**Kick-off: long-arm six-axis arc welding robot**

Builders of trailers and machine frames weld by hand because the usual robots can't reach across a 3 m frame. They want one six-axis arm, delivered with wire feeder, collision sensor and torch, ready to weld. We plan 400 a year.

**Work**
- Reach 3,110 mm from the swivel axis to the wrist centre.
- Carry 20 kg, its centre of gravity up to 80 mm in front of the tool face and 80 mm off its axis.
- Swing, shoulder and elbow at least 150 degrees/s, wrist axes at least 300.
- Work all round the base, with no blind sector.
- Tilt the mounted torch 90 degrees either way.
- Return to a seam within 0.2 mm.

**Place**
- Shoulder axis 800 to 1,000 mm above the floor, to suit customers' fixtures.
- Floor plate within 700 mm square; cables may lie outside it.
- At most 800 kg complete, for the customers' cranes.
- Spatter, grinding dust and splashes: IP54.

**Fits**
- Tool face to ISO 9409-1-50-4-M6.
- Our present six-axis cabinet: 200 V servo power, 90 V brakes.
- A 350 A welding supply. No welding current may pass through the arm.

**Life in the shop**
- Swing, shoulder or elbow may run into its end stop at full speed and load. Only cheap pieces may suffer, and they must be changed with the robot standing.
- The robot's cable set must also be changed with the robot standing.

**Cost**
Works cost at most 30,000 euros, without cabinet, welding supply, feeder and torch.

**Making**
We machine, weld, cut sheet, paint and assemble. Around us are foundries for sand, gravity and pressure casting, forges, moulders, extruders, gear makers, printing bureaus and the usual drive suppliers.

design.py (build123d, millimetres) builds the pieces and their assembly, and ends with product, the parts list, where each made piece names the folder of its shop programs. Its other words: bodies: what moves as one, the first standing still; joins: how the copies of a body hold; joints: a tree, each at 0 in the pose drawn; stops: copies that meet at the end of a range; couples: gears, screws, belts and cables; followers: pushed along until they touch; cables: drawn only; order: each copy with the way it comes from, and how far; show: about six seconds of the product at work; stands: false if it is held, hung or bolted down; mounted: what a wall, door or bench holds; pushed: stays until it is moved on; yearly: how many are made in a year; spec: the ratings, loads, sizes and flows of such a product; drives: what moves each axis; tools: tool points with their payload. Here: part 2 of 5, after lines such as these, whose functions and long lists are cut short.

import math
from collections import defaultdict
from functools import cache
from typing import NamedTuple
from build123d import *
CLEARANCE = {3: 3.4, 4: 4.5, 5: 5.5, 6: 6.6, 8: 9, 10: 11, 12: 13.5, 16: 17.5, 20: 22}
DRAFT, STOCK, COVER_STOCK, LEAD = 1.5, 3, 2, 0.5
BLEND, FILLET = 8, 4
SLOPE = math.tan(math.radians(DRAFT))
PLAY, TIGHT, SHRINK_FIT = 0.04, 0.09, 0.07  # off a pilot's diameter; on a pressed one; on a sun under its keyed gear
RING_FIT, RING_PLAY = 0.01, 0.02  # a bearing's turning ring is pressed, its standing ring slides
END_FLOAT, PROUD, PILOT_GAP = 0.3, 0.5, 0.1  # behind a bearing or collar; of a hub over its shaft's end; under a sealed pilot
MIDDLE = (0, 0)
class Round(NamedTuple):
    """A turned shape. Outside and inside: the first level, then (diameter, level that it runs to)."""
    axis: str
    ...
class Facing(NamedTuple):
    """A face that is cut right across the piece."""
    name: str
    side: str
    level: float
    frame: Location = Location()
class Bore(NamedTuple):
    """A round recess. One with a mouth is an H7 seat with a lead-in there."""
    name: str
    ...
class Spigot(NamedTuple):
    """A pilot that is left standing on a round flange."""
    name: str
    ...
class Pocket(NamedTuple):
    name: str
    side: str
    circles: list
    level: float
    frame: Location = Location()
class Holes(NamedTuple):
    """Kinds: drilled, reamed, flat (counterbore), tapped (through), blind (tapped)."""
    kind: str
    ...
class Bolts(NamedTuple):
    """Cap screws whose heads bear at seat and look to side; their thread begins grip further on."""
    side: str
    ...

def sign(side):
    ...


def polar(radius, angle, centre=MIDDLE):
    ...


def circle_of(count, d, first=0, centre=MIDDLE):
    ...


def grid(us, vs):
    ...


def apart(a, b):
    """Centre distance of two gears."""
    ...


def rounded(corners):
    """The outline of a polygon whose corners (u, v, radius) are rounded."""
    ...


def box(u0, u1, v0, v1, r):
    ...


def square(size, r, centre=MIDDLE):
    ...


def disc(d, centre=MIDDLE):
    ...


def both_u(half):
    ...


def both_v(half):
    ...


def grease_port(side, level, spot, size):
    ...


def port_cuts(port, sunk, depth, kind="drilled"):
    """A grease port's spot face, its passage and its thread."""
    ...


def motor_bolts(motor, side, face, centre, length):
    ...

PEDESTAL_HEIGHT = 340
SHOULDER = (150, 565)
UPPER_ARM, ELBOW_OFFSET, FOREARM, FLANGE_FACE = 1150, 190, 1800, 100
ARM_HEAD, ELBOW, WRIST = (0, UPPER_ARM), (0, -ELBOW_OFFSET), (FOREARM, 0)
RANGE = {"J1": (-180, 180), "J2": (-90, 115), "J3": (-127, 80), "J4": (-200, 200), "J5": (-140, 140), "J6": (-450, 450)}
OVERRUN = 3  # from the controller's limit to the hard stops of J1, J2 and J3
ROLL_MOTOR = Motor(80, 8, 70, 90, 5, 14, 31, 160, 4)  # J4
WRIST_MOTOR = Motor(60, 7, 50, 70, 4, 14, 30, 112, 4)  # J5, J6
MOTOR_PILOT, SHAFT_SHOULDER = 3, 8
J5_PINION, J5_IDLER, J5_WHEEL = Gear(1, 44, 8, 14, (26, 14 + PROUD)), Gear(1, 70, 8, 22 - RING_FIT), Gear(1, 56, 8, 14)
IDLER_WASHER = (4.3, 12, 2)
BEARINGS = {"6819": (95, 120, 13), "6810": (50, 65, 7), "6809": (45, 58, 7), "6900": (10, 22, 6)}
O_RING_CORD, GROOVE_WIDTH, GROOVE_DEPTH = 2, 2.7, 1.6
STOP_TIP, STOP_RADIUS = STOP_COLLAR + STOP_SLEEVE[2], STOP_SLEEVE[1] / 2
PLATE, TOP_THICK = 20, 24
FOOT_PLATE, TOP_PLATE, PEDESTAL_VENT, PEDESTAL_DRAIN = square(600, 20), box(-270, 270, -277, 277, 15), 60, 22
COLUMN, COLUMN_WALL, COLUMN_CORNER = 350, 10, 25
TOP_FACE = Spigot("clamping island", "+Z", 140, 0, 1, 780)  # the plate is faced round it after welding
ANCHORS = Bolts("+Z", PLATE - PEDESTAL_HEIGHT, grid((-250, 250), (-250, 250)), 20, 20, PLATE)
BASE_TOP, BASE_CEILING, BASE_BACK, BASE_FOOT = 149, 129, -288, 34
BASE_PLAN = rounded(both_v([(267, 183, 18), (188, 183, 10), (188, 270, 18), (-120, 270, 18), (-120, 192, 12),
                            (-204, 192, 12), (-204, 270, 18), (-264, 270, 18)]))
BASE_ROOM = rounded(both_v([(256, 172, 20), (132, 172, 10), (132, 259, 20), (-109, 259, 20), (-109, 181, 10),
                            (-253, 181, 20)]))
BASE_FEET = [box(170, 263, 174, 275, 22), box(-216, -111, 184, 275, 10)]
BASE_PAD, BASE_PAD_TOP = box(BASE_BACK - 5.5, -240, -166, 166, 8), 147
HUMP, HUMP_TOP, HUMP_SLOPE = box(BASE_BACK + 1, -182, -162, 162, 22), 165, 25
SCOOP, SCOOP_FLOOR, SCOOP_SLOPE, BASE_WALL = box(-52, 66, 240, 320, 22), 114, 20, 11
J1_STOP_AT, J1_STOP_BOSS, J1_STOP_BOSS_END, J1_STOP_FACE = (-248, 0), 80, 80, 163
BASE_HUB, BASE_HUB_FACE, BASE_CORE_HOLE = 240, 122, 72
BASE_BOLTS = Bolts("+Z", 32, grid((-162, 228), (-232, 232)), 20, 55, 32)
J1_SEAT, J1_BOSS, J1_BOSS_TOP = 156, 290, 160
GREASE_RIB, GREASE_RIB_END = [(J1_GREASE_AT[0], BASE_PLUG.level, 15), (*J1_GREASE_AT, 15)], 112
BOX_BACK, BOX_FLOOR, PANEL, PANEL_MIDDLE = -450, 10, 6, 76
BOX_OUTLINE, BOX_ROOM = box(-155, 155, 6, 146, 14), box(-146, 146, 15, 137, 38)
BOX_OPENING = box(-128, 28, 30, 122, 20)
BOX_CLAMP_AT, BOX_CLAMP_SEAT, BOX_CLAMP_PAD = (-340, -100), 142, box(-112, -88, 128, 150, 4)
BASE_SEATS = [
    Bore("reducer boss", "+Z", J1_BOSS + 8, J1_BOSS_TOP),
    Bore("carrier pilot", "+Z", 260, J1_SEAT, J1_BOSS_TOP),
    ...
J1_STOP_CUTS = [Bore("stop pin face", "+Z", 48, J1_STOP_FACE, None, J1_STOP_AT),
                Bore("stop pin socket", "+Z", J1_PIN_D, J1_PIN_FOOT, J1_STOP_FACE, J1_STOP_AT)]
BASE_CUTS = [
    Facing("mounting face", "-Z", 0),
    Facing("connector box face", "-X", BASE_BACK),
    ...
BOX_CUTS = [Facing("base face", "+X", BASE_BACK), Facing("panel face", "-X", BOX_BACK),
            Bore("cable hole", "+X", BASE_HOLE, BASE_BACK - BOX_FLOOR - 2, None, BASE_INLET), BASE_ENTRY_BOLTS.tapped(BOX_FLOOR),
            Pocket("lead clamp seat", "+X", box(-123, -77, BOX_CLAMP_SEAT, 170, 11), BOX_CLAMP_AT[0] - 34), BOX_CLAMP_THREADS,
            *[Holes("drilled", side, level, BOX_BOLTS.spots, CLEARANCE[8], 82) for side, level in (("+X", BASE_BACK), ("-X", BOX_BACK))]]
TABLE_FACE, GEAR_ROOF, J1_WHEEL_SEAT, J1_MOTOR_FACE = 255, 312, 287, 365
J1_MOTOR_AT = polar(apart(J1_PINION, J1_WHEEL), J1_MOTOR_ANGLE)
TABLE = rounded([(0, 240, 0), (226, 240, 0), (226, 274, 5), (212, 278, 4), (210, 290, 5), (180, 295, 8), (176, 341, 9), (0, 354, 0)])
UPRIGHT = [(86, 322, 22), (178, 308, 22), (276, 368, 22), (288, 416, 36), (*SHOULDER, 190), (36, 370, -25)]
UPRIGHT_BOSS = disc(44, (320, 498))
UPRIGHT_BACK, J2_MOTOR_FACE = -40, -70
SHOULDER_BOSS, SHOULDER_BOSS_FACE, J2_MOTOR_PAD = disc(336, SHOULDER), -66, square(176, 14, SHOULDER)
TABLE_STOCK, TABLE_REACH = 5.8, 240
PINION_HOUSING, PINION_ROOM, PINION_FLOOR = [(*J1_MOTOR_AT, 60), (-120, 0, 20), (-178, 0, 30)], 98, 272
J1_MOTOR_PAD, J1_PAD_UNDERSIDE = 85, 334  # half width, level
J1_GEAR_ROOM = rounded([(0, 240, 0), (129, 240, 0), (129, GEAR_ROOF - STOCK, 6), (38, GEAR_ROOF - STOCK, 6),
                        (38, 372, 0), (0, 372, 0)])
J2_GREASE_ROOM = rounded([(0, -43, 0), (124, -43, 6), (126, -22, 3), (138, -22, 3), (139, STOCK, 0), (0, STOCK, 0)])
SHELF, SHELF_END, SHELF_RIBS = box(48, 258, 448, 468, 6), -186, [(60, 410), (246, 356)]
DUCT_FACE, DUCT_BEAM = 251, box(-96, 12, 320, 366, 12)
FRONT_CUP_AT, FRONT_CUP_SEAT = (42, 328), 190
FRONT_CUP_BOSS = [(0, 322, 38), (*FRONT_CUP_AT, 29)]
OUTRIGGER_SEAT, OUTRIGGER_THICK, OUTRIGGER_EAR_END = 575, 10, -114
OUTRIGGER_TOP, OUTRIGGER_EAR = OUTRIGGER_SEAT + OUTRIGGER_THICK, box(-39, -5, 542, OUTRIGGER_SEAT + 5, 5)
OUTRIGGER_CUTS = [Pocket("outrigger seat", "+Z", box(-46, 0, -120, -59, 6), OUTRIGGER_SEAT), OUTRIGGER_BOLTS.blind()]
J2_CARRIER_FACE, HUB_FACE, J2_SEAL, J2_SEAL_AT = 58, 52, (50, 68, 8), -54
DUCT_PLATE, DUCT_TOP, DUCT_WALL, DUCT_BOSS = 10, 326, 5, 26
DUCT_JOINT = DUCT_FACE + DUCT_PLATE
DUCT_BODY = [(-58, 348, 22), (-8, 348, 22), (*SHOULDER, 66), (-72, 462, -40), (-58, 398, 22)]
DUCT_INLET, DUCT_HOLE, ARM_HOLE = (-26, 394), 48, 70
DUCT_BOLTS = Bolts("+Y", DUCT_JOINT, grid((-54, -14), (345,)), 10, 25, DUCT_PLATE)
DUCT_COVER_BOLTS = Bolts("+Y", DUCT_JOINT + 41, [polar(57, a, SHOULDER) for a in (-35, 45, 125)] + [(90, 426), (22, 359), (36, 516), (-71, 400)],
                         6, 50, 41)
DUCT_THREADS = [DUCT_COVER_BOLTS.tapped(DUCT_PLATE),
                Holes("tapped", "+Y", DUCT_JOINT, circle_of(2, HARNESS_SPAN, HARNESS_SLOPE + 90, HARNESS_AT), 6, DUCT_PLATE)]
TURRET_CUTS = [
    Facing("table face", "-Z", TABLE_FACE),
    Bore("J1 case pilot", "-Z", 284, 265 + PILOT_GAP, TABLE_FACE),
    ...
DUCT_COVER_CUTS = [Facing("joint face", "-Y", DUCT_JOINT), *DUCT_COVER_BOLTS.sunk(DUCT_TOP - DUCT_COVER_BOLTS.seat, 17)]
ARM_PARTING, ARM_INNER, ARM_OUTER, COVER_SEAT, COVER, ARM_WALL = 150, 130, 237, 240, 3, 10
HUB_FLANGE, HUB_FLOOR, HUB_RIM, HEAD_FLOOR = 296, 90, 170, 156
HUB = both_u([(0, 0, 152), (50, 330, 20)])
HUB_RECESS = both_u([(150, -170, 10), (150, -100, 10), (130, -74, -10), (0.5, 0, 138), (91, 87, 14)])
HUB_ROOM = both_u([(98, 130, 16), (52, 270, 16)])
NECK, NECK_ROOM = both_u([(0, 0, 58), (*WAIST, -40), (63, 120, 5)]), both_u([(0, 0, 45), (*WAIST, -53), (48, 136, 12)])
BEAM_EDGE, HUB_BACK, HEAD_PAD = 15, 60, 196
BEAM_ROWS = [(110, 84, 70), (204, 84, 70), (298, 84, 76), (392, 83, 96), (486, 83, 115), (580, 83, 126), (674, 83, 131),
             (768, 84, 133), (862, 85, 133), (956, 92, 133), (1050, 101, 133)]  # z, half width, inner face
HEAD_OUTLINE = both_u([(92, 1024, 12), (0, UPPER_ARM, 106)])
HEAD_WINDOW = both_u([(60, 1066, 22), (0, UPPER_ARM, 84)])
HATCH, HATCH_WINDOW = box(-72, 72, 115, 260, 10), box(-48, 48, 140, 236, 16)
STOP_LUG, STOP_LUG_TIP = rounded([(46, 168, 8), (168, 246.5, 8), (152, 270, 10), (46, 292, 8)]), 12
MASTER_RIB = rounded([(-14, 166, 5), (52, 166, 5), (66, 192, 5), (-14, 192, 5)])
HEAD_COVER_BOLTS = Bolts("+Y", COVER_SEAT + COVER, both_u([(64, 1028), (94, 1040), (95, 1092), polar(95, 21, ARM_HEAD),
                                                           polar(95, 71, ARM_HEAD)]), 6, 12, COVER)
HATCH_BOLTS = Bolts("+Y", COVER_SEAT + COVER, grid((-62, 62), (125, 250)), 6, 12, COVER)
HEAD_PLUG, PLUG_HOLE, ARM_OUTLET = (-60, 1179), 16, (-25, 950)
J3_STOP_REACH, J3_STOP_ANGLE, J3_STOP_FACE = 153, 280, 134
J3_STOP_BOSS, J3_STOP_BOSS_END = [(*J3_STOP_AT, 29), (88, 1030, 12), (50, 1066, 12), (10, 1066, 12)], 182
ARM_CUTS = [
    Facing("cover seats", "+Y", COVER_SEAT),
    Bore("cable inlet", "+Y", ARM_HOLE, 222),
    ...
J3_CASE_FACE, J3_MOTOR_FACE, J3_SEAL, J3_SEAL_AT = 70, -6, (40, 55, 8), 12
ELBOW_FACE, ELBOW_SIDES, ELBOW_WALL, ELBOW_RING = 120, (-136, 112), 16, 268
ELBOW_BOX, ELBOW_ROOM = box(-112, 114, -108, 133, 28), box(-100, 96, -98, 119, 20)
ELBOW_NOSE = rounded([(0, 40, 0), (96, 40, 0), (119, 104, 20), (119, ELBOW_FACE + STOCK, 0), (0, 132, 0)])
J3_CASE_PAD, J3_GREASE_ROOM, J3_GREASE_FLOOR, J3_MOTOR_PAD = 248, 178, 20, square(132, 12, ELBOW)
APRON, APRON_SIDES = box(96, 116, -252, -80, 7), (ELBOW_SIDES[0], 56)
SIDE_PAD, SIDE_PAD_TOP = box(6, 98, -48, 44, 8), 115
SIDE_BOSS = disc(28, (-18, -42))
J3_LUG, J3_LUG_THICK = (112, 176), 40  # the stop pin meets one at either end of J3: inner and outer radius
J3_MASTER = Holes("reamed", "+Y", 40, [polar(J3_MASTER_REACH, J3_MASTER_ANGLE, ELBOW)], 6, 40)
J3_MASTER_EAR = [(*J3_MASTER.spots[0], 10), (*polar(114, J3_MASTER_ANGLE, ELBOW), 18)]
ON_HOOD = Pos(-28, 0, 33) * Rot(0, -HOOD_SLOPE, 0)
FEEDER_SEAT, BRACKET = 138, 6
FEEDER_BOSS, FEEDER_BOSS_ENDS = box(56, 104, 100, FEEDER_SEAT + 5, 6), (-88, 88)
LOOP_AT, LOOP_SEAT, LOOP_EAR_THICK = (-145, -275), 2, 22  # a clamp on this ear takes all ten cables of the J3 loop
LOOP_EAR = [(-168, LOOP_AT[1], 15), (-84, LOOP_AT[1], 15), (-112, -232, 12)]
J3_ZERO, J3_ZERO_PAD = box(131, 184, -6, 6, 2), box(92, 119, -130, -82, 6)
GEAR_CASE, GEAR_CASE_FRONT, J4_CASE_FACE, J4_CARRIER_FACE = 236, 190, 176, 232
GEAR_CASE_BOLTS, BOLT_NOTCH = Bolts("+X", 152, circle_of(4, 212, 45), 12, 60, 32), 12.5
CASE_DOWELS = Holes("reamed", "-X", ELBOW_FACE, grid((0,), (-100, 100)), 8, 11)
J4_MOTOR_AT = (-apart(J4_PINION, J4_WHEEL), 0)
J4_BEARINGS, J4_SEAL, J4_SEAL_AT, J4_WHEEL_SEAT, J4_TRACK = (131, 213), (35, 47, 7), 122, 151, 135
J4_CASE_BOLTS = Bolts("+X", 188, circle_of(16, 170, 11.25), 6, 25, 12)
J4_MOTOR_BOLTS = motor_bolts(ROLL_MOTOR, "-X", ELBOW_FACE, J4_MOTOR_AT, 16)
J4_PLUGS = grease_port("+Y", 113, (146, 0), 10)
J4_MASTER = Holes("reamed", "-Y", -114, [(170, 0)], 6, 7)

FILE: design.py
GEAR_CASE_CUTS = [
    Facing("elbow face", "-X", ELBOW_FACE),
    Bore("J4 motor pilot", "-X", ROLL_MOTOR.pilot, ELBOW_FACE + 4, ELBOW_FACE, J4_MOTOR_AT),
    Bore("pinion room", "-X", 53, 153, None, J4_MOTOR_AT),
    Bore("end screw room", "-X", 22, 157.5, None, J4_MOTOR_AT),
    Facing("front face", "+X", GEAR_CASE_FRONT),
    Bore("J4 reducer face", "+X", 184, J4_CASE_FACE),
    Bore("J4 case pilot", "+X", 156, 160 - PILOT_GAP, J4_CASE_FACE),
    Bore("gear room", "+X", 100, 138),
    Bore("sun bearing seat", "+X", 58 - RING_FIT, J4_BEARINGS[0] - END_FLOAT, 138),
    Bore("bearing relief", "+X", 53, 130),
    Bore("J4 seal seat", "+X", J4_SEAL[1], J4_SEAL_AT, 130),
    Bore("guard tube bore", "-X", 38, J4_SEAL_AT + 1),
    *[Pocket("bolt notch", "+X", [(y, z, BOLT_NOTCH), (1.15 * y, 1.15 * z, BOLT_NOTCH + 2)], GEAR_CASE_BOLTS.seat) for y, z in GEAR_CASE_BOLTS.spots],
    GEAR_CASE_BOLTS.from_joint(),
    J4_CASE_BOLTS.blind(), J4_MOTOR_BOLTS.blind(), CASE_DOWELS, CASE_DOWELS.collar_rooms(skip=1),
    *port_cuts(J4_PLUGS, 6, 71),
    Holes("flat", "-Y", J4_MASTER.level - 5, J4_MASTER.spots, 14, 5), J4_MASTER,
]

CONE_BACK, CONE_FRONT, TUBE_FRONT = 193, 337, 1210
TUBE_ENDS = (CONE_FRONT - 5, TUBE_FRONT + 4)
CONE = rounded([(0, CONE_BACK, 0), (100, CONE_BACK, 2), (99, 206, 20), (88, 262, 200), (80, CONE_FRONT + STOCK, 0), (0, CONE_FRONT + STOCK, 0)])
CONE_WEB = 32  # bent to 21 MPa between its holes by each 1000 N m of the forearm
CONE_FACE, CONE_SEAT = J4_CARRIER_FACE - 3, J4_CARRIER_FACE + CONE_WEB
CONE_ROOM = rounded([(0, 180, 0), (93, 180, 0), (93, 199, 3), (82, 206, 3), (81, CONE_FACE - STOCK, 3), (12, CONE_FACE - STOCK, 0),
                     (12, CONE_SEAT + 2, 0), (76, CONE_SEAT + 2, 10), (72, 302, 6), (50, 302, 3), (50, 370, 0), (0, 370, 0)])
CONE_BOLTS = Bolts("+X", CONE_SEAT, circle_of(12, 82, 15), 8, 50, CONE_WEB)
TUBE_BOLTS = Bolts("+X", 359, grid((-48, 48), (-48, 48)), 10, 45, 22)
WRIST_BOLTS = Bolts("-X", 1194, grid((-41, 41), (-41, 41)), 8, 35, 16)
J4_DOWEL = Holes("reamed", "-X", J4_CARRIER_FACE, [(55, 0)], 8, 11)
J4_GREASE_WAY = Holes("flat", "-X", J4_CARRIER_FACE, [(-54, 0)], 5, 10)
CONE_PLUG = grease_port("-Y", -86, (J4_CARRIER_FACE + J4_GREASE_WAY.depth, 0), 10)
CONE_MASTER = J4_MASTER._replace(level=CONE_PLUG.level, spots=[(260, 0)])
TUBE_DOWEL = Holes("reamed", "-X", CONE_FRONT, [(0, 66)], 8, 11)
WRIST_DOWEL = Holes("reamed", "-X", TUBE_FRONT, [(0, 55)], 6, 7)
CONE_CUTS = [
    Bore("inner face", "-X", 160, CONE_FACE),
    Bore("J4 carrier pilot", "-X", 134, J4_CARRIER_FACE, CONE_FACE),
    Bore("guard tube collar", "-X", 45, 235),
    Bore("guard tube seat", "-X", 35, CONE_SEAT + 4, 235),
    Facing("tube face", "+X", CONE_FRONT),
    Bore("tube pilot", "+X", 106, TUBE_ENDS[0] - GROOVE_DEPTH, CONE_FRONT),
    *CONE_BOLTS.sunk(4, 17), TUBE_BOLTS.blind(), J4_DOWEL, TUBE_DOWEL.mate(), J4_GREASE_WAY,
    Holes("flat", "-Y", CONE_MASTER.level - 10, CONE_MASTER.spots, 14, 10), CONE_MASTER, *port_cuts(CONE_PLUG, 10, 35, "flat"),
]
TUBE = rounded([(0, 322, 0), (79, 331, 0), (79, 360, 30), (57, 462, 300), (52, 1090, 600), (56, 1186, 6), (66, 1192, 3),
                (66, 1216, 0), (0, 1224, 0)])
TUBE_ROOM = rounded([(0, 270, 0), (43, 270, 0), (43, 440, 60), (49, 490, 60), (45, 1030, 60), (33, 1100, 60),
                     (33, 1270, 0), (0, 1270, 0)])
TUBE_CUTS = [
    Facing("rear end", "-X", TUBE_ENDS[0]), Spigot("cone pilot", "-X", 106 - 3 * PLAY, CONE_FRONT, TUBE_ENDS[0], 162),
    Facing("front end", "+X", TUBE_ENDS[1]), Spigot("wrist pilot", "+X", 84 - PLAY, TUBE_FRONT, TUBE_ENDS[1], 136),
    *[Pocket("bolt pocket", side, box(x0, x1, *sorted((hand * wall, hand * 90)), 6), sign(side) * floor)
      for side in ("+Z", "-Z") for hand in (1, -1)
      for x0, x1, wall, floor in ((TUBE_BOLTS.seat, 450, 32, 37.5), (1120, WRIST_BOLTS.seat, 27, 32.5))],
    TUBE_BOLTS.from_joint(), WRIST_BOLTS.from_joint(), TUBE_DOWEL, TUBE_DOWEL.collar_rooms(), WRIST_DOWEL.mate(),
]

# ---------------------------------------------------------------- wrist

WRIST_FLANGE = rounded([(0, 1202, 0), (66, 1207, 0), (66, 1227, 3), (0, 1236, 0)])
WRIST_NECK = 47
WRIST_ROWS = [*[(x, -WRIST_NECK, WRIST_NECK, WRIST_NECK, WRIST_NECK, 2) for x in range(1222, 1435, 53)],
              (1487, -52, 47, 48, 47, 2.2), (1540, -68, 49, 52, 47, 2.8), (1593, -82, 51, 58, 47, 3.6),
              (1646, -86, 52, 63, 47, 4.4), (1699, -86, 52, 64, 47, 4.6)]  # x, right, left, half heights there, fullness
WRIST_WALL, FORK_ROOT, FORK_GAP = 7, 1696, 46
NECK_BORE, GEARHEAD_CORE, MOTOR_WINDOW = 76, 80, box(1540, 1668, -33, 33, 12)
SIDE_COVER_NOSE = [(1500, 59), (1540, 81), (1500, 81)]
GEAR_FACE, GEAR_FLOOR, GEAR_LEVEL, GEAR_COVER, J5_MOTOR_FACE = -92, -74, -86, 6, -56
CABLE_FACE, SIDE_COVER_CEILING, SIDE_COVER_TOP = 57, 74, 79
GASKET, GASKET_GAP = 1, 0.8  # the gear cover's, free and squeezed
# The side cover's nose has no screw, so its gasket is of soft closed-cell CR sponge; bosses round the screws bear on the housing.
SPONGE, SPONGE_GAP, SIDE_COVER_BOSS = 2, 1.3, 8
SIDE_COVER_FOOT = CABLE_FACE - SPONGE_GAP
IDLERS_AT = [(FOREARM - apart(J5_WHEEL, J5_IDLER) - k * apart(J5_IDLER, J5_IDLER), 0) for k in (0, 1)]
J5_MOTOR_AT = (IDLERS_AT[1][0] - apart(J5_IDLER, J5_PINION), 0)
GEAR_CHEEK = both_v([(1834, 28, 37), (1690, 5, 60), (1606, 0, 40)])
GEAR_ROOM = both_v([(FOREARM, 0, 54.5), (1672, 2, 40), (J5_MOTOR_AT[0], 0, 28)])
CABLE_CHEEK = both_v([(FOREARM, 0, 38), (1690, 6, 40), (1520, 34, 12)])
SIDE_COVER_ROOM = both_v([(FOREARM, 0, 32), (1760, 46, -20), (1542, 16, 10)])
SPRING_CHAMBER = Bore("clock spring chamber", "-Y", 67, 75.5, None, WRIST)  # 2.8 over the drum and 3.5 round it
SIDE_COVER_BOLTS = Bolts("+Y", 64, both_v([(1758, 35), (1687, 39), (1590, 39), (1521, 38)]), 5, 16, 7)
GEAR_COVER_BOLTS = Bolts("-Y", GEAR_FACE - GEAR_COVER, both_v([(1856, 46), (1772, 59), (1690, 56), (1598, 33)]), 4, 16, GEAR_COVER)
J5_PLUGS = Holes("tapped", "-Y", GEAR_COVER_BOLTS.seat, grid((1592, 1842), (0,)), 6, GEAR_COVER)  # grease
J5_MOTOR_BOLTS = motor_bolts(WRIST_MOTOR, "+Y", J5_MOTOR_FACE, J5_MOTOR_AT, 16)
BODY_HALF, BODY_BACK, BODY_FRONT, MOTOR_PLATE_FRONT = 44, -76, 45, 57
J5_CASE = Round("Y", (-76, (107, -62), (86 - PLAY, -47)), (-76, (20.1, -71), (62, -60), (74.1, -52), (67.1, -47)), WRIST)
J5_OUTPUT = Round("Y", (-59.9, (74, -52.1), (67, -BODY_HALF), (18 - PLAY, -40)))
J5_INPUT = Round("Y", (GEAR_LEVEL + PROUD, (14, -78), (20, -70.9), (60, -60)), (), WRIST)
J5_INPUT_THREAD = Holes("blind", "-Y", GEAR_LEVEL + PROUD, [WRIST], 4, 12)
J5_CASE_BOLTS = Bolts("-Y", -70.5, circle_of(8, 96, 22.5, WRIST), 5, 16, 8.5)
J5_GROOVE = Round("Y", (-58, (90, -58 + GROOVE_WIDTH)), (-58, (86 - 2 * GROOVE_DEPTH, -58 + GROOVE_WIDTH)), WRIST, 0)
J5_OUTPUT_BOLTS = Bolts("+Y", -37.5, circle_of(6, 32), 6, 16, 6.5)
J5_DOWELS = Holes("reamed", "-Y", -BODY_HALF, circle_of(2, 52, 90), 8, 12)  # each takes 2.4 kN of J5's peak torque, at 170 MPa
IDLER_STUD = Round("Y", (GEAR_LEVEL + PROUD, (10 - RING_PLAY, -80), (13 - PLAY / 2, -71)),
                   (GEAR_LEVEL + PROUD, (4.5, -71)), lead=0.3)
IDLER_BOLTS = Bolts("-Y", GEAR_LEVEL - IDLER_WASHER[2], IDLERS_AT, 4, 25, 17)
# The hollow trunnion is piloted and screwed to the tilting body, and turns in a seal and a bearing in the cheek
TRUNNION_D, TRUNNION_BORE, TRUNNION_SEAT, TRUNNION_END, TRUNNION_CIRCLE = 50, 34, 41.5, 59, 42
J5_SEAL, J5_BEARING = (TRUNNION_D, 58, 4), 50.5
TRUNNION = Round("Y", (TRUNNION_SEAT, (TRUNNION_D - RING_PLAY, J5_BEARING), (TRUNNION_D + RING_FIT, 57.5), (53, TRUNNION_END)),
                 (TRUNNION_SEAT, (TRUNNION_BORE, TRUNNION_END)))
TRUNNION_BOLTS = Bolts("+Y", TRUNNION_END, circle_of(6, TRUNNION_CIRCLE, 30), 3, 25, TRUNNION_END - TRUNNION_SEAT)
J5_MASTER = Holes("reamed", "+Y", BODY_HALF, [(-62, 33)], 6, 7)  # its mate lies under the side cover's gasket
# J6's two flat cables cross J5 as a clock spring, which winds and unwinds between the flanges of a drum that is screwed to the
# trunnion. A grommet in the drum's hub grips them, so that no pull reaches their latched plugs on the motor.
DRUM_D, DRUM_HUB, DRUM_BORE, DRUM_ROOM, DRUM_TOP = 60, 24, 20, (64.5, 72.5), 74
DRUM = Round("Y", (TRUNNION_END, (DRUM_D, DRUM_ROOM[0]), (DRUM_HUB, DRUM_ROOM[1]), (DRUM_D, DRUM_TOP)), (TRUNNION_END, (DRUM_BORE, DRUM_TOP)))
DRUM_SLOT = box(-4, 14, 3, 14, 0)
DRUM_BOLTS = Bolts("+Y", TRUNNION_END + 2, circle_of(3, TRUNNION_CIRCLE), 3, 10, 2)
FLAT_CABLE, FLAT_WIDTH, SPRING_LEVEL, SPRING_RADII, SPRING_ANGLES = 1.5, 7.5, sum(DRUM_ROOM) / 2, (14.5, 27), (16, -840)
GROMMET_SLOTS = [(2, -3), (-5, -3)]
MOTOR_PLUG, PLUG_LATCH = (14, 12), (2, 3, 0.35)  # diameter, length over the socket; its latch: from, to under the socket's end, depth
PLUG_BLOCK, PLUG_BLOCK_ENDS, PLUG_BLOCK_TOP, PLUG_PITCH = box(1714, 1726, -20, 20, 2), (1700, 1740), 72.5, 13
PLUG_BLOCK_BOLTS = Bolts("+Y", CABLE_FACE + 4, grid((1720,), (-16, 16)), 3, 10, 4)
WRIST_CUTS = [
    Facing("tube face", "-X", TUBE_FRONT),
    Bore("tube pilot", "-X", 84, TUBE_ENDS[1] + GROOVE_DEPTH, TUBE_FRONT),
    Facing("gear cover face", "-Y", GEAR_FACE),
    Pocket("gear room", "-Y", GEAR_ROOM, GEAR_FLOOR),
    Bore("gearhead face", "-Y", 108, -62, None, WRIST),
    Bore("gearhead pilot", "-Y", 86, -44, -62, WRIST),
    Bore("J5 motor pilot", "-Y", WRIST_MOTOR.pilot, -51, GEAR_FLOOR, J5_MOTOR_AT),
    *[Bore("idler stud seat", "-Y", 13, -71, GEAR_FLOOR, at) for at in IDLERS_AT],
    Pocket("side cover face", "+Y", box(1500, 1846, -54, 54, 11), CABLE_FACE),
    Pocket("J5 motor seat", "+Y", box(1570, 1650, -32.5, 32.5, 11), J5_MOTOR_FACE),
    Bore("J5 motor pilot's mouth", "+Y", WRIST_MOTOR.pilot, J5_MOTOR_FACE - 5, J5_MOTOR_FACE, J5_MOTOR_AT),
    Bore("trunnion bearing seat", "+Y", BEARINGS["6810"][1] + RING_PLAY, J5_BEARING - END_FLOAT, CABLE_FACE, WRIST),
    Bore("J5 seal seat", "+Y", J5_SEAL[1], 44, J5_BEARING - END_FLOAT, WRIST),
    WRIST_DOWEL, WRIST_DOWEL.collar_rooms(), WRIST_BOLTS.tapped(20), J5_CASE_BOLTS.blind(), IDLER_BOLTS.blind(), GEAR_COVER_BOLTS.blind(),
    Holes("tapped", "-Y", GEAR_FLOOR, J5_MOTOR_BOLTS.spots, WRIST_MOTOR.bolt, 18),
    Holes("flat", "-Y", GEAR_FACE, J5_MOTOR_BOLTS.spots[1:3], CLEARANCE[WRIST_MOTOR.bolt], GEAR_FLOOR - GEAR_FACE),
    SIDE_COVER_BOLTS.blind()._replace(spots=SIDE_COVER_BOLTS.spots[1:-1]),
    SIDE_COVER_BOLTS.tapped(CABLE_FACE - FORK_GAP)._replace(spots=SIDE_COVER_BOLTS.spots[::7]),
    PLUG_BLOCK_BOLTS.blind(),
    J5_MASTER._replace(level=CABLE_FACE, depth=CABLE_FACE - FORK_GAP, frame=Pos(FOREARM, 0, 0)),
]
SIDE_COVER_CUTS = [
    SPRING_CHAMBER,
    *SIDE_COVER_BOLTS._replace(grip=SIDE_COVER_BOLTS.grip + SPONGE_GAP).sunk(SIDE_COVER_TOP - SIDE_COVER_BOLTS.seat, 16),
]

BODY_ROOM = box(-35, 35, -37, 37, 15)
MOTOR_PLATE = square(2 * BODY_HALF, 4)
PLATE_BOLTS = Bolts("+X", 51, grid((-36, 36), (-36, 36)), 5, 16, 6)
PLATE_DOWELS = Holes("reamed", "-X", BODY_FRONT, [(39, 26), (-39, -26)], 4, 6)
BODY_CUTS = [
    Facing("gearhead face", "-Y", -BODY_HALF), Facing("trunnion side", "+Y", BODY_HALF),
    *[Bore("screw seat", "+Y", 13, J5_OUTPUT_BOLTS.seat, None, spot) for spot in J5_OUTPUT_BOLTS.spots],
    Bore("trunnion pilot", "+Y", TRUNNION_D, TRUNNION_SEAT, BODY_HALF), TRUNNION_BOLTS.tapped(7),
    Bore("plug hole", "+Y", TRUNNION_BORE, J5_OUTPUT_BOLTS.seat), Bore("gearhead pilot", "+Y", 18, -BODY_HALF - 0.5, J5_OUTPUT_BOLTS.seat),
    Facing("motor plate face", "+X", BODY_FRONT),
    J5_OUTPUT_BOLTS.from_joint(), J5_DOWELS, J5_MASTER, PLATE_BOLTS.blind(), PLATE_DOWELS.mate(),
]
J6_OUTPUT_FACE = 86
J6_CASE = Round("X", (54, (50 - PLAY, MOTOR_PLATE_FRONT), (79, 85)), (54, (44, 77), (58.1, 82), (52.1, 85)))
J6_OUTPUT = Round("X", (77.1, (58, 81.9), (52, J6_OUTPUT_FACE), (20 - PLAY, 90)))
J6_BOLT_ROOM = Bore("draw bolt room", "-X", 10, 84)
J6_INPUT = Round("Z", (SHAFT_SHOULDER, (24, 18), (42, 31.8)), (SHAFT_SHOULDER, (14, 30), (4.5, 31.8)))  # on the motor's shaft
J6_DRAW_BOLT = Bolts("+Z", 31.8, [MIDDLE], 4, 10, 1.8)
J6_MOTOR_BOLTS = motor_bolts(WRIST_MOTOR, "-X", BODY_FRONT, MIDDLE, 16)
J6_CASE_BOLTS = Bolts("+X", 78, circle_of(8, 69, 22.5), 4, 30, 21)
J6_INLET, J6_OUTLET = Holes("tapped", "+Z", BODY_HALF, [(51, 0)], 6, 20), Holes("tapped", "+X", 90, [MIDDLE], 6, 6)  # grease
PLATE_MASTER, FLANGE_MASTER = Holes("reamed", "-Y", -BODY_HALF, [(51, 0)], 4, 6), Holes("reamed", "-Y", -31.5, [(93, 0)], 4, 6)
MOTOR_PLATE_CUTS = [Bore("motor and reducer pilot", "+X", 50, BODY_FRONT - 1, MOTOR_PLATE_FRONT), PLATE_BOLTS.sunk(6)[0], PLATE_BOLTS.clear(),
                    J6_CASE_BOLTS.tapped(12), J6_MOTOR_BOLTS.tapped(12), PLATE_DOWELS, PLATE_DOWELS.collar_rooms(skip=1)]
# Tool face to ISO 9409-1-50-4-M6
TOOL_FLANGE = Round("X", (J6_OUTPUT_FACE, (63, FLANGE_FACE)), (J6_OUTPUT_FACE, (20, 94), (31.5, FLANGE_FACE)))
FLANGE_BOLTS = Bolts("+X", 91, circle_of(8, 44, 22.5), 4, 12, 5)
FLANGE_THREADS, FLANGE_DOWEL = FLANGE_BOLTS.tapped(9), Holes("reamed", "-X", J6_OUTPUT_FACE, [(22, 0)], 4, 6)
TOOL_BOLTS = Bolts("+X", 114, circle_of(4, 50, 45), 6, 25, 14)
TOOL_DOWEL = Holes("reamed", "+X", FLANGE_FACE, [(0, 25)], 6, 7)
TOOL_FLANGE_HOLES = [FLANGE_BOLTS.sunk(FLANGE_FACE - FLANGE_BOLTS.seat)[0], FLANGE_BOLTS.clear(), TOOL_BOLTS.tapped(14), TOOL_DOWEL,
                     FLANGE_DOWEL._replace(side="+X", level=FLANGE_FACE, depth=14)]

# ---------------------------------------------------------------- welding equipment

# Pilots centre the disc, the adapter and the sensor, and one ceramic dowel clocks all three
ADAPTER_BACK, SENSOR_BACK, SENSOR_FRONT, ADAPTER_BORE, CERAMIC_DOWEL = 107, 125, 200, 25, 36
INSULATOR = Round("X", (95, (31.5 - PLAY, FLANGE_FACE), (78, ADAPTER_BACK), (ADAPTER_BORE - PLAY, 112)), (95, (12, 112)))
ADAPTER = Round("X", (ADAPTER_BACK, (80, SENSOR_BACK)), (ADAPTER_BACK, (ADAPTER_BORE, SENSOR_BACK)))
SENSOR_BOLTS = Bolts("+X", 186, circle_of(4, 66), 5, 75, 61)
LEAD_PORT = (136, 0, -50)
COLLAR = Round("Z", (-7, (8, -2), (19, 0)), (-7, (6.2, 0)), lead=0)  # a screw's 8 kN press it with 80 MPa
INSULATOR_HOLES = [Holes("drilled", "+X", ADAPTER_BACK, TOOL_BOLTS.spots, CLEARANCE[6], 7), TOOL_DOWEL._replace(level=ADAPTER_BACK)]
ADAPTER_CUTS = [Holes("flat", "+X", SENSOR_BACK, TOOL_BOLTS.spots, 20, 13), Holes("drilled", "+X", 112, TOOL_BOLTS.spots, 8.1, 5),
                SENSOR_BOLTS.tapped(SENSOR_BACK - ADAPTER_BACK), TOOL_DOWEL._replace(level=SENSOR_BACK, depth=SENSOR_BACK - ADAPTER_BACK)]
HOLDER_HALF = 12
HOLDER = rounded([(SENSOR_FRONT, -24, 3), (218, -24, 3), (218, 24, 8), (292, 46, 8), (292, 79, 5), (232, 79, 12), (SENSOR_FRONT, 36, 10)])
HOLDER_BOLTS = Bolts("+X", 218, grid((0,), (-12, 12)), 8, 30, 18)
TORCH_AT, TORCH_SHANK, TORCH_BEND_AT, TORCH_RADIUS, TORCH_BEND, NOZZLE = (0, 114), 30, 335, 80, 42, 92
CLAMP_ENDS, SLIT = (254, 294), 2
TORCH_BACK, TORCH_BOOT = 180, 90  # the rigid end of the torch, and the length of the corrugated boot on its hose
TORCH = Round("X", (TORCH_BACK, (38, CLAMP_ENDS[0]), (TORCH_SHANK - PLAY / 2, 304)), (), TORCH_AT, 1.5)
CLAMP = rounded([(HOLDER_HALF, 54, 2), (26, 54, 2), (26, 130, 10), (13, 140, 6), (13, 154, 2), (-13, 154, 2), (-13, 140, 6),
                 (-26, 130, 10), (-26, 88, 14), (HOLDER_HALF, 88, 8.5)])
CLAMP_BOLTS = Bolts("+Y", 26, [(263, 62), (284, 71)], 6, 30, 14)
HOLDER_DOWELS = Holes("reamed", "-X", SENSOR_FRONT, [(7, -19), (-7, 19)], 4, 6)
CLAMP_DOWELS = Holes("reamed", "+Y", HOLDER_HALF, [(261, 73), (286, 60)], 4, 6)
TORCH_KEY = Holes("reamed", "+Y", 17.5, [(264, TORCH_AT[1])], 4, 5)  # a pin in the clamp, which the shank's keyway slides over
PINCH_BOLTS = Bolts("+Y", 13, grid((264, 284), (147,)), 6, 25, 14)
HOLDER_CUTS = [CLAMP_BOLTS.tapped(2 * HOLDER_HALF), HOLDER_BOLTS.from_joint(), HOLDER_DOWELS, CLAMP_DOWELS, CLAMP_DOWELS.collar_rooms(skip=1)]
CLAMP_CUTS = [Bore("torch seat", "+X", TORCH_SHANK, CLAMP_ENDS[0] - 1, CLAMP_ENDS[1], TORCH_AT), CLAMP_BOLTS.clear(),
              PINCH_BOLTS.clear(), PINCH_BOLTS.tapped(12),
              Holes("reamed", "+Y", CLAMP_BOLTS.seat, CLAMP_DOWELS.spots + TORCH_KEY.spots, 4, CLAMP_BOLTS.grip)]
FEEDER_FOOT = FEEDER_SEAT + BRACKET + 10
FEEDER_BRACKET = rounded([(196, 55, 8), (120, 55, 8), (104, 86, 8), (88, 168, 8), (62, 168, 8), (54, 86, 8),
                          (54, -86, 8), (104, -86, 8), (120, -55, 8), (196, -55, 8)])
FEEDER_CLAMP_AT, FEEDER_CLAMP = (75, 140, FEEDER_SEAT - 17), box(65, 85, 113, 167, 3)  # under the bracket's wing
FEEDER_CLAMP_BOLTS = Bolts("-Z", FEEDER_SEAT - 24, circle_of(2, 40, 90, FEEDER_CLAMP_AT), 6, 30, 24)
FEEDER_PAD = box(70, 194, -52, 52, 6)
FEEDER_BOLTS = Bolts("+Z", FEEDER_FOOT + 9, grid((112, 184), (-43, 43)), 6, 25, 19)
FEEDER_PAD_HOLES = Holes("drilled", "+Z", FEEDER_FOOT, FEEDER_BOLTS.spots, CLEARANCE[6], 10)
BRACKET_THREADS = [FEEDER_BOLTS.tapped(BRACKET), FEEDER_CLAMP_BOLTS.tapped(BRACKET)]
FEEDER_MOTOR, FEEDER_OUTLET, FEEDER_ENDS = (13, 219), (0, 238), (-62, 226)
BAND_AT, BAND_WIDTH = 1238, 24
BAND_EYE, BAND_EYE_D = polar(82, 190), 26
HOSE_D, LEAD_D, TIE_WIDTH, TIE_THICK = 22, 5, 7.6, 1.8  # the torch's hose carries current, gas and wire
TIED = [(0, 0, HOSE_D / 2), ((HOSE_D + LEAD_D) / 2, 0, LEAD_D / 2)]  # the hose and the sensor's lead
HOSE_TIES = [((1430, -95, -136), (1, -0.1, -0.85)), ((1705, -140, -307), (1, -0.15, -0.2))]  # place, direction


# ---------------------------------------------------------------- sketches and features

def point(axis, level, spot=MIDDLE):
    u, v = spot
    return Vector({"X": (level, u, v), "Y": (u, level, v), "Z": (u, v, level)}[axis[-1]])


def way(side):
    return point(side, sign(side))


def plane(axis, level):
    return {"X": Plane.YZ.offset(level), "Y": Plane.XZ.offset(-level), "Z": Plane.XY.offset(level)}[axis[-1]]


def facing(side, level, spot=MIDDLE):
    """A place on a face, with its z pointing to side."""
    return Plane(point(side, level, spot), plane(side, 0).x_dir, way(side)).location


def outline(circles, inset=0, on=Plane.XY):
    """The sketch that arcs and tangents round the circles enclose."""
    circles = [(u, v, r - inset) for u, v, r in circles]
    with BuildSketch(on) as sketch:
        if len(circles) == 1:
            with Locations(circles[0][:2]):
                Circle(circles[0][2])
        else:
            pairs = list(zip(circles, circles[1:] + circles))
            normals = [math.degrees(math.atan2(b[1] - a[1], b[0] - a[0]) - math.acos((a[2] - b[2]) / math.dist(a[:2], b[:2])))
                       for a, b in pairs]
            with BuildLine():
                for (a, b), arrive, leave in zip(pairs, normals[-1:] + normals, normals):
                    turn = (leave - arrive) % 360 - (360 if a[2] < 0 else 0)
                    if a[2]:
                        ThreePointArc(*(polar(a[2], arrive + turn * share, a) for share in (0, 0.5, 1)))
                    Line(polar(a[2], leave, a), polar(b[2], leave, b))
            make_face()
    return sketch.sketch


def prism(axis, circles, start, end, inset=0):
    with BuildPart() as part:
        extrude(outline(circles, inset, plane(axis, start)), abs(end - start), dir=point(axis, end - start).normalized())
    return part.part


def slab(axis, circles, low, high, parting=0, edges=(0, 0), draft=DRAFT, inset=0):
    """A cast body, widest at its parting and drafted both ways, with the edges of its two ends rounded."""
    parting = min(max(parting, low), high)
    slope = math.tan(math.radians(draft))
    with BuildPart() as part:
        loft([outline(circles, inset + slope * abs(level - parting), plane(axis, level))
              for level in sorted({low, parting, high})], ruled=True)
        for end, radius in zip((0, -1), edges):
            if radius:
                fillet(part.faces().sort_by(getattr(Axis, axis))[end].edges(), radius)
    return part.part


def spun(axis, circles, centre=MIDDLE):
    """A body of revolution, from its outline in (radius, level)."""
    with BuildPart() as part:
        revolve(outline(circles, on=Plane.XZ), Axis.Z)
    return facing("+" + axis, 0, centre) * part.part


def profile(shape):
    """The corners (radius, level) of a turned shape, its outer edges chamfered."""
    def stairs(steps):
        levels = [steps[0], *(level for _, level in steps[1:])]
        return [Vector(d / 2, level) for (d, end), start in zip(steps[1:], levels) for level in (start, end)]

    corners = stairs(shape.outside) + stairs(shape.inside or (shape.outside[0], (0, shape.outside[-1][1])))[::-1]
    points = []
    for before, corner, after in zip(corners[-1:] + corners, corners, corners[1:] + corners):
        back, on = before - corner, after - corner
        if shape.nose and corner.Y == shape.nose[0] and corner.X > shape.nose[1] / 2:
            end, d, level = shape.nose
            cone = [Vector(d / 2 - shape.lead, end), Vector(d / 2, end + math.copysign(shape.lead, level - end)), Vector(corner.X, level)]
            points += cone if level > end else cone[::-1]
        elif shape.lead and corner.X and on.cross(back).Z > 0 and min(back.length, on.length) > 2 * shape.lead:
            points += [corner + back.normalized() * shape.lead, corner + on.normalized() * shape.lead]
        else:
            points.append(corner)
    return [(p.X, p.Y) for p in points]


def revolved(corners):
    return spun("Z", [(r, level, 0) for r, level in corners])


def turned(shape):
    return facing("+" + shape.axis, 0, shape.centre) * revolved(profile(shape))


def drilled_depth(holes):
    """How deep the full diameter of the drill goes before a tap or reamer."""
    return holes.depth + {"blind": 2 * holes.pitch, "reamed": 1}.get(holes.kind, 0)


def drill_size(holes):
    return holes.d - {"blind": holes.pitch, "tapped": holes.pitch, "reamed": 0.2}.get(holes.kind, 0)


def removed(cut):
    """The solids that a machined feature takes away."""
    far = 400
    if isinstance(cut, Holes):
        r, core, deep = cut.d / 2, drill_size(cut) / 2, drilled_depth(cut)
        tip = [(0, -cut.depth)]
        if deep > cut.depth:
            tip = [(0, -deep - core * math.tan(math.radians(20))), (core, -deep), (core, -cut.depth)]
        hole = revolved([*tip, (r, -cut.depth), (r, 0), (0, 0)])
        return [cut.frame * facing(cut.side, cut.level, spot) * hole for spot in cut.spots]
    if isinstance(cut, (Facing, Pocket)):
        circles = square(5000, 0) if isinstance(cut, Facing) else cut.circles
        return [cut.frame * prism(cut.side, circles, cut.level, cut.level + sign(cut.side) * far)]
    r = cut.d / 2
    if isinstance(cut, Spigot):
        high = abs(cut.mouth - cut.level)
        ring = [(r, 0), (cut.flange / 2, 0), (cut.flange / 2, high), (r - LEAD, high), (r, high - LEAD)]
        return [cut.frame * facing(cut.side, cut.level) * revolved(ring)]
    wall = [(r, far)]
    if cut.mouth is not None:
        high = abs(cut.mouth - cut.level)
        wall = [(r, high - LEAD), (r + LEAD, high), (r + LEAD, far)]
    return [facing(cut.side, cut.level, cut.centre) * revolved([(0, 0), (r, 0), *wall, (0, far)])]


def machine(*cuts):
    """Cuts faces, seats, pockets and holes into the part that is being built."""
    for cut in cuts:
        add(removed(cut), mode=Mode.SUBTRACT, clean=False)


def blend(part, radius):
    """Fillets the seam that the last feature made."""
    fillet(part.edges(Select.NEW), radius)


# ---------------------------------------------------------------- pedestal and base

def make_pedestal_foot():
    with BuildPart() as part:
        extrude(outline(FOOT_PLATE, on=plane("Z", -PEDESTAL_HEIGHT)), PLATE)
        machine(ANCHORS.clear(), ANCHORS.clear()._replace(spots=[MIDDLE], d=PEDESTAL_DRAIN))
    return part.part


def make_pedestal_column():
    with BuildPart() as part:
        with BuildSketch(plane("Z", PLATE - PEDESTAL_HEIGHT)):
            RectangleRounded(COLUMN, COLUMN, COLUMN_CORNER)
            offset(amount=-COLUMN_WALL, mode=Mode.SUBTRACT)
        extrude(amount=PEDESTAL_HEIGHT - PLATE - TOP_THICK)
    return part.part


def make_pedestal_top():
    with BuildPart() as part:
        add(prism("Z", TOP_PLATE, -TOP_THICK, TOP_FACE.mouth))
        Hole(PEDESTAL_VENT / 2)
        machine(TOP_FACE, BASE_BOLTS.tapped(TOP_THICK))
    return part.part


@cache
def base_casting():
    with BuildPart() as part:
        for foot in BASE_FEET:
            add(slab("Z", foot, -STOCK, BASE_FOOT, -STOCK, (0, 4)))
        mirror(about=Plane.XZ)
        add(slab("Z", BASE_PLAN, -STOCK, BASE_TOP, -STOCK, (0, 9)))
        add(slab("Z", disc(J1_BOSS), BASE_CEILING, J1_BOSS_TOP + STOCK))
        blend(part, FILLET)
        add(slab("Z", BASE_PAD, -STOCK, BASE_PAD_TOP, -STOCK, draft=1))
        blend(part, FILLET)
        add(slab("Z", HUMP, BASE_TOP - BASE_WALL, HUMP_TOP, edges=(0, FILLET), draft=HUMP_SLOPE))
        add(slab("Z", SCOOP, SCOOP_FLOOR, BASE_TOP + 1, BASE_TOP + 1, (FILLET, 0), SCOOP_SLOPE), mode=Mode.SUBTRACT)
    return part.part


@cache
def base_room():
    with BuildPart() as part:
        add(slab("Z", BASE_ROOM, -STOCK, BASE_CEILING, -STOCK, (0, 8)))
        add(slab("Z", disc(BASE_HUB), BASE_HUB_FACE, BASE_TOP, BASE_TOP, (4, 0), 10), mode=Mode.SUBTRACT)
        add(slab("Z", disc(J1_STOP_BOSS, J1_STOP_AT), J1_STOP_BOSS_END, BASE_TOP, BASE_TOP, (FILLET, 0)), mode=Mode.SUBTRACT)
        add(slab("Z", GREASE_RIB, GREASE_RIB_END, BASE_TOP, BASE_TOP, (FILLET, 0)), mode=Mode.SUBTRACT)
        add(slab("Z", SCOOP, SCOOP_FLOOR - BASE_WALL, BASE_TOP, BASE_TOP, (FILLET, 0), SCOOP_SLOPE, -BASE_WALL), mode=Mode.SUBTRACT)
        add(slab("Z", disc(BASE_CORE_HOLE), BASE_HUB_FACE - 22, J1_BOSS_TOP + STOCK))
    return part.part

def make_base():
    with BuildPart() as part:
        add(base_casting())
        add(base_room(), mode=Mode.SUBTRACT)
        machine(*BASE_CUTS, *J1_STOP_CUTS, *BASE_SEATS)
    return part.part


def connector_box_casting():
    return slab("X", BOX_OUTLINE, BOX_BACK - STOCK, BASE_BACK + STOCK, draft=1)


def connector_box_room():
    with BuildPart() as part:
        add(prism("X", BOX_ROOM, BOX_BACK - STOCK, BASE_BACK - BOX_FLOOR))
        add(prism("X", BOX_CLAMP_PAD, BOX_CLAMP_AT[0] - 36, BASE_BACK), mode=Mode.SUBTRACT)
        add(prism("X", BOX_OPENING, BASE_BACK - BOX_FLOOR, BASE_BACK + STOCK))
    return part.part


def make_connector_box():
    with BuildPart() as part:
        add(connector_box_casting())
        add(connector_box_room(), mode=Mode.SUBTRACT)
        machine(*BOX_CUTS)
    return part.part


# ---------------------------------------------------------------- turret

@cache
def turret_casting():
    with BuildPart() as part:
        # Table and gear drum
        add(spun("Z", TABLE))
        add(slab("Y", box(-2 * TABLE_REACH, 2 * TABLE_REACH, TABLE_FACE - TABLE_STOCK, SHOULDER[1], BLEND),
                 -TABLE_REACH, TABLE_REACH, draft=1), mode=Mode.INTERSECT)
        # Upright with the shoulder ring, its motor boss, reducer pad and the outrigger's ear
        add(slab("Y", UPRIGHT, UPRIGHT_BACK, 0, edges=(8, 0)))
        add(slab("Y", SHOULDER_BOSS, SHOULDER_BOSS_FACE, UPRIGHT_BACK + FILLET, edges=(8, 0), draft=40))
        blend(part, BLEND)
        add(slab("Y", J2_MOTOR_PAD, J2_MOTOR_FACE - STOCK, J2_SEAL_AT))
        blend(part, FILLET)
        add(slab("Y", SHOULDER_BOSS, 0, STOCK))
        add(slab("Y", UPRIGHT_BOSS, UPRIGHT_BACK + 1, 0, edges=(FILLET, 0)))
        add(slab("Y", OUTRIGGER_EAR, OUTRIGGER_EAR_END, 0, edges=(2, 0), draft=1))
        # Shelf that guards the J2 motor, on two ribs
        add(slab("Y", SHELF, SHELF_END, UPRIGHT_BACK / 2, draft=1))
        blend(part, FILLET)
        for x, foot in SHELF_RIBS:
            loft([outline(box(x - 9, x + 9, foot, 460, 5), on=plane("Y", -30)),
                  outline(box(x - 6, x + 6, 444, 458, 4), on=plane("Y", SHELF_END + 4))], ruled=True)
        # Pinion housing and flange of the J1 motor
        add(prism("Z", PINION_HOUSING, PINION_FLOOR, J1_PAD_UNDERSIDE + 2 * BLEND))
        x, y = J1_MOTOR_AT
        add(slab("Y", box(x - J1_MOTOR_PAD, x + J1_MOTOR_PAD, J1_PAD_UNDERSIDE, J1_MOTOR_FACE + 2 * STOCK, 6),
                 y - J1_MOTOR_PAD + 1, y + J1_MOTOR_PAD - 1, draft=1))
        # Beam for the cable duct, boss for the front crush cup
        add(slab("Y", DUCT_BEAM, 0, DUCT_FACE + STOCK, draft=1))
        add(prism("X", FRONT_CUP_BOSS, SHOULDER[0], FRONT_CUP_SEAT + STOCK))
    return part.part


@cache
def turret_rooms():
    with BuildPart() as gear_room:
        add(spun("Z", J1_GEAR_ROOM))
        add(slab("Z", disc(PINION_ROOM, J1_MOTOR_AT), PINION_FLOOR, J1_MOTOR_FACE + BLEND, J1_MOTOR_FACE + BLEND, (6, 0)))
    return [gear_room.part, spun("Y", J2_GREASE_ROOM, SHOULDER)]


def make_turret():
    with BuildPart() as part:
        add(turret_casting())
        add(turret_rooms(), mode=Mode.SUBTRACT)
        machine(*TURRET_CUTS, *OUTRIGGER_CUTS)
    return part.part


def make_duct_plate():
    with BuildPart() as part:
        extrude(outline(DUCT_BODY, on=plane("Y", DUCT_JOINT)), DUCT_PLATE)
        machine(Bore("arm inlet", "+Y", ARM_HOLE, DUCT_FACE, None, SHOULDER), Bore("turret inlet", "+Y", DUCT_HOLE, DUCT_FACE, None, DUCT_INLET),
                DUCT_BOLTS.clear(), *DUCT_THREADS)
    return part.part


def duct_cover_casting():
    return slab("Y", DUCT_BODY, DUCT_JOINT - COVER_STOCK, DUCT_TOP, edges=(0, 10), draft=3)


def duct_cover_room():
    with BuildPart() as part:
        add(slab("Y", DUCT_BODY, DUCT_JOINT - COVER_STOCK, DUCT_TOP - DUCT_WALL, edges=(0, 5), draft=3, inset=DUCT_WALL))
        add([slab("Y", disc(DUCT_BOSS, at), DUCT_JOINT - COVER_STOCK, DUCT_TOP, DUCT_TOP) for at in DUCT_COVER_BOLTS.spots], mode=Mode.SUBTRACT)
    return part.part


def make_duct_cover():
    with BuildPart() as part:
        add(duct_cover_casting())
        add(duct_cover_room(), mode=Mode.SUBTRACT)
        machine(*DUCT_COVER_CUTS)
    return part.part


# ---------------------------------------------------------------- upper arm

def arm_beam(wall):
    """The box girder, which deepens toward the shoulder; with a wall, the room in it."""
    def section(z, half, inner):
        corners = [(half - wall - SLOPE * abs(y - ARM_PARTING), y, r)
                   for y, r in ((inner + wall, BEAM_EDGE - wall), (ARM_PARTING, 0), (ARM_OUTER - wall, BEAM_EDGE - wall))]
        return outline(rounded(both_u(corners)), on=plane("Z", z + wall))

    with BuildPart() as part:
        loft([section(*row) for row in BEAM_ROWS])
    return part.part


def arm_neck():
    return slab("Y", NECK, HUB_FLOOR - 5, COVER_SEAT + STOCK, ARM_PARTING, draft=1)


@cache
def upper_arm_casting():
    with BuildPart() as part:
        add(arm_beam(0))
        add(slab("Y", HUB, HUB_BACK, HUB_RIM, ARM_PARTING, (8, 5)))
        add(slab("Y", disc(HUB_FLANGE), HUB_FACE - STOCK, HUB_BACK + ARM_WALL, ARM_PARTING))
        blend(part, BLEND)
        add(slab("Y", STOP_LUG, STOP_LUG_TIP, ARM_PARTING, ARM_PARTING, (4, 0), 1))
        add(slab("Y", MASTER_RIB, STOP_LUG_TIP + FILLET, HUB_BACK + FILLET, ARM_PARTING, (2, 0), 1))
        add(arm_neck())
        add(slab("Y", HATCH, ARM_OUTER - BEAM_EDGE - 2, COVER_SEAT + STOCK))
        blend(part, FILLET)
        add(slab("Y", HEAD_OUTLINE, ARM_INNER + 1, COVER_SEAT + STOCK, ARM_PARTING, (5, 0), 1))
        blend(part, BLEND)
        add(slab("Y", disc(HEAD_PAD, ARM_HEAD), ARM_INNER - STOCK, ARM_INNER + ARM_WALL, ARM_PARTING))
    return part.part


@cache
def upper_arm_rooms():
    with BuildPart() as inside:
        add(arm_beam(ARM_WALL))
        add(slab("Y", J3_STOP_BOSS, ARM_INNER, J3_STOP_BOSS_END, edges=(0, FILLET)), mode=Mode.SUBTRACT)
        add(slab("Y", HUB_ROOM, HUB_BACK + ARM_WALL + 2, HUB_RIM - ARM_WALL, ARM_PARTING, (6, 6)))
        add(slab("Y", NECK_ROOM, HUB_FLOOR, ARM_OUTER - ARM_WALL - STOCK, ARM_PARTING, (8, 8)))
        add(slab("Y", HATCH_WINDOW, COVER_SEAT - 4 * ARM_WALL, COVER_SEAT + STOCK))
        add(slab("Y", HEAD_WINDOW, HEAD_FLOOR, COVER_SEAT + STOCK, COVER_SEAT + STOCK, (4, 0), 0.5))
    with BuildPart() as recess:
        add(slab("Y", HUB_RECESS, HUB_FLOOR, HUB_RIM + 1, HUB_RIM + 1, (6, 0)))
        add(arm_neck(), mode=Mode.SUBTRACT)
    return [inside.part, recess.part]


def make_upper_arm():
    with BuildPart() as part:
        add(upper_arm_casting())
        add(upper_arm_rooms(), mode=Mode.SUBTRACT)
        machine(*ARM_CUTS)
    return part.part


def make_head_cover():
    with BuildPart() as part:
        extrude(outline(HEAD_OUTLINE, 2, plane("Y", COVER_SEAT + COVER)), COVER)
        machine(HEAD_COVER_BOLTS.clear(), Bore("plug hole", "+Y", PLUG_HOLE, COVER_SEAT, None, HEAD_PLUG))
    return part.part


def make_arm_hatch():
    with BuildPart() as part:
        extrude(outline(HATCH, 1, plane("Y", COVER_SEAT + COVER)), COVER)
        machine(HATCH_BOLTS.clear())
    return part.part


# ---------------------------------------------------------------- elbow

def under_hood(level):
    """All that lies below the hood's face, raised by level."""
    return ON_HOOD * slab("Y", box(-400, 400, -500, level, 10), -200, 200, draft=1)


def j3_lug(limit, hand):
    """It lies against the stop pin when J3 has overrun that limit; hand is the way that J3 turns to get there."""
    sides = sorted((hand * STOP_RADIUS, hand * (STOP_RADIUS + J3_LUG_THICK)))
    place = Pos(0, 0, -ELBOW_OFFSET) * Rot(0, -(J3_STOP_ANGLE + limit + hand * OVERRUN), 0)
    with BuildPart() as part:
        add(place * slab("Y", box(*J3_LUG, *sides, 6), 0, ELBOW_SIDES[1] - 1, draft=1))
        add(under_hood(STOCK + 2), mode=Mode.INTERSECT)
        add(j3_case_room(), mode=Mode.SUBTRACT)
    return part.part


def j3_case_room():
    return slab("Y", disc(J3_CASE_PAD + 4, ELBOW), J3_CASE_FACE + STOCK, ARM_INNER, ARM_INNER)


@cache
def elbow_housing_casting():
    with BuildPart() as part:
        add(slab("Y", ELBOW_BOX, *ELBOW_SIDES, edges=(20, 20)))
        add(spun("X", ELBOW_NOSE))
        blend(part, BLEND)
        add(slab("Y", FEEDER_BOSS, *FEEDER_BOSS_ENDS))
        blend(part, FILLET)
        add(under_hood(STOCK + 2), mode=Mode.INTERSECT)
        add([slab("Y", pad, ELBOW_SIDES[1] - ELBOW_WALL, SIDE_PAD_TOP, edges=(0, 2)) for pad in (SIDE_PAD, SIDE_BOSS)])
        # Ring for the J3 reducer, motor pad and the apron that carries the tool sockets
        add(j3_case_room(), mode=Mode.SUBTRACT)
        add(slab("Y", disc(ELBOW_RING, ELBOW), 0, J3_CASE_FACE - 1, edges=(0, 5)))
        blend(part, FILLET / 2)
        add(slab("Y", disc(J3_CASE_PAD, ELBOW), J3_CASE_FACE - 10, J3_CASE_FACE + STOCK))
        add(slab("Y", J3_MOTOR_PAD, J3_MOTOR_FACE - STOCK, 0))
        add(slab("Y", APRON, *APRON_SIDES, draft=1))
        # Stop lugs, mastering ear, the loop clamp's ear and the zero plate's pad
        add([j3_lug(limit, hand) for limit, hand in zip(RANGE["J3"], (-1, 1))])
        add(slab("Y", J3_MASTER_EAR, 0, J3_MASTER.level, edges=(0, 2)))
        add(slab("Y", LOOP_EAR, 0, LOOP_EAR_THICK, edges=(0, 2)))
        add(slab("Y", J3_ZERO_PAD, 0, ELBOW_SIDES[1] + 2, draft=1) - j3_case_room())
    return part.part
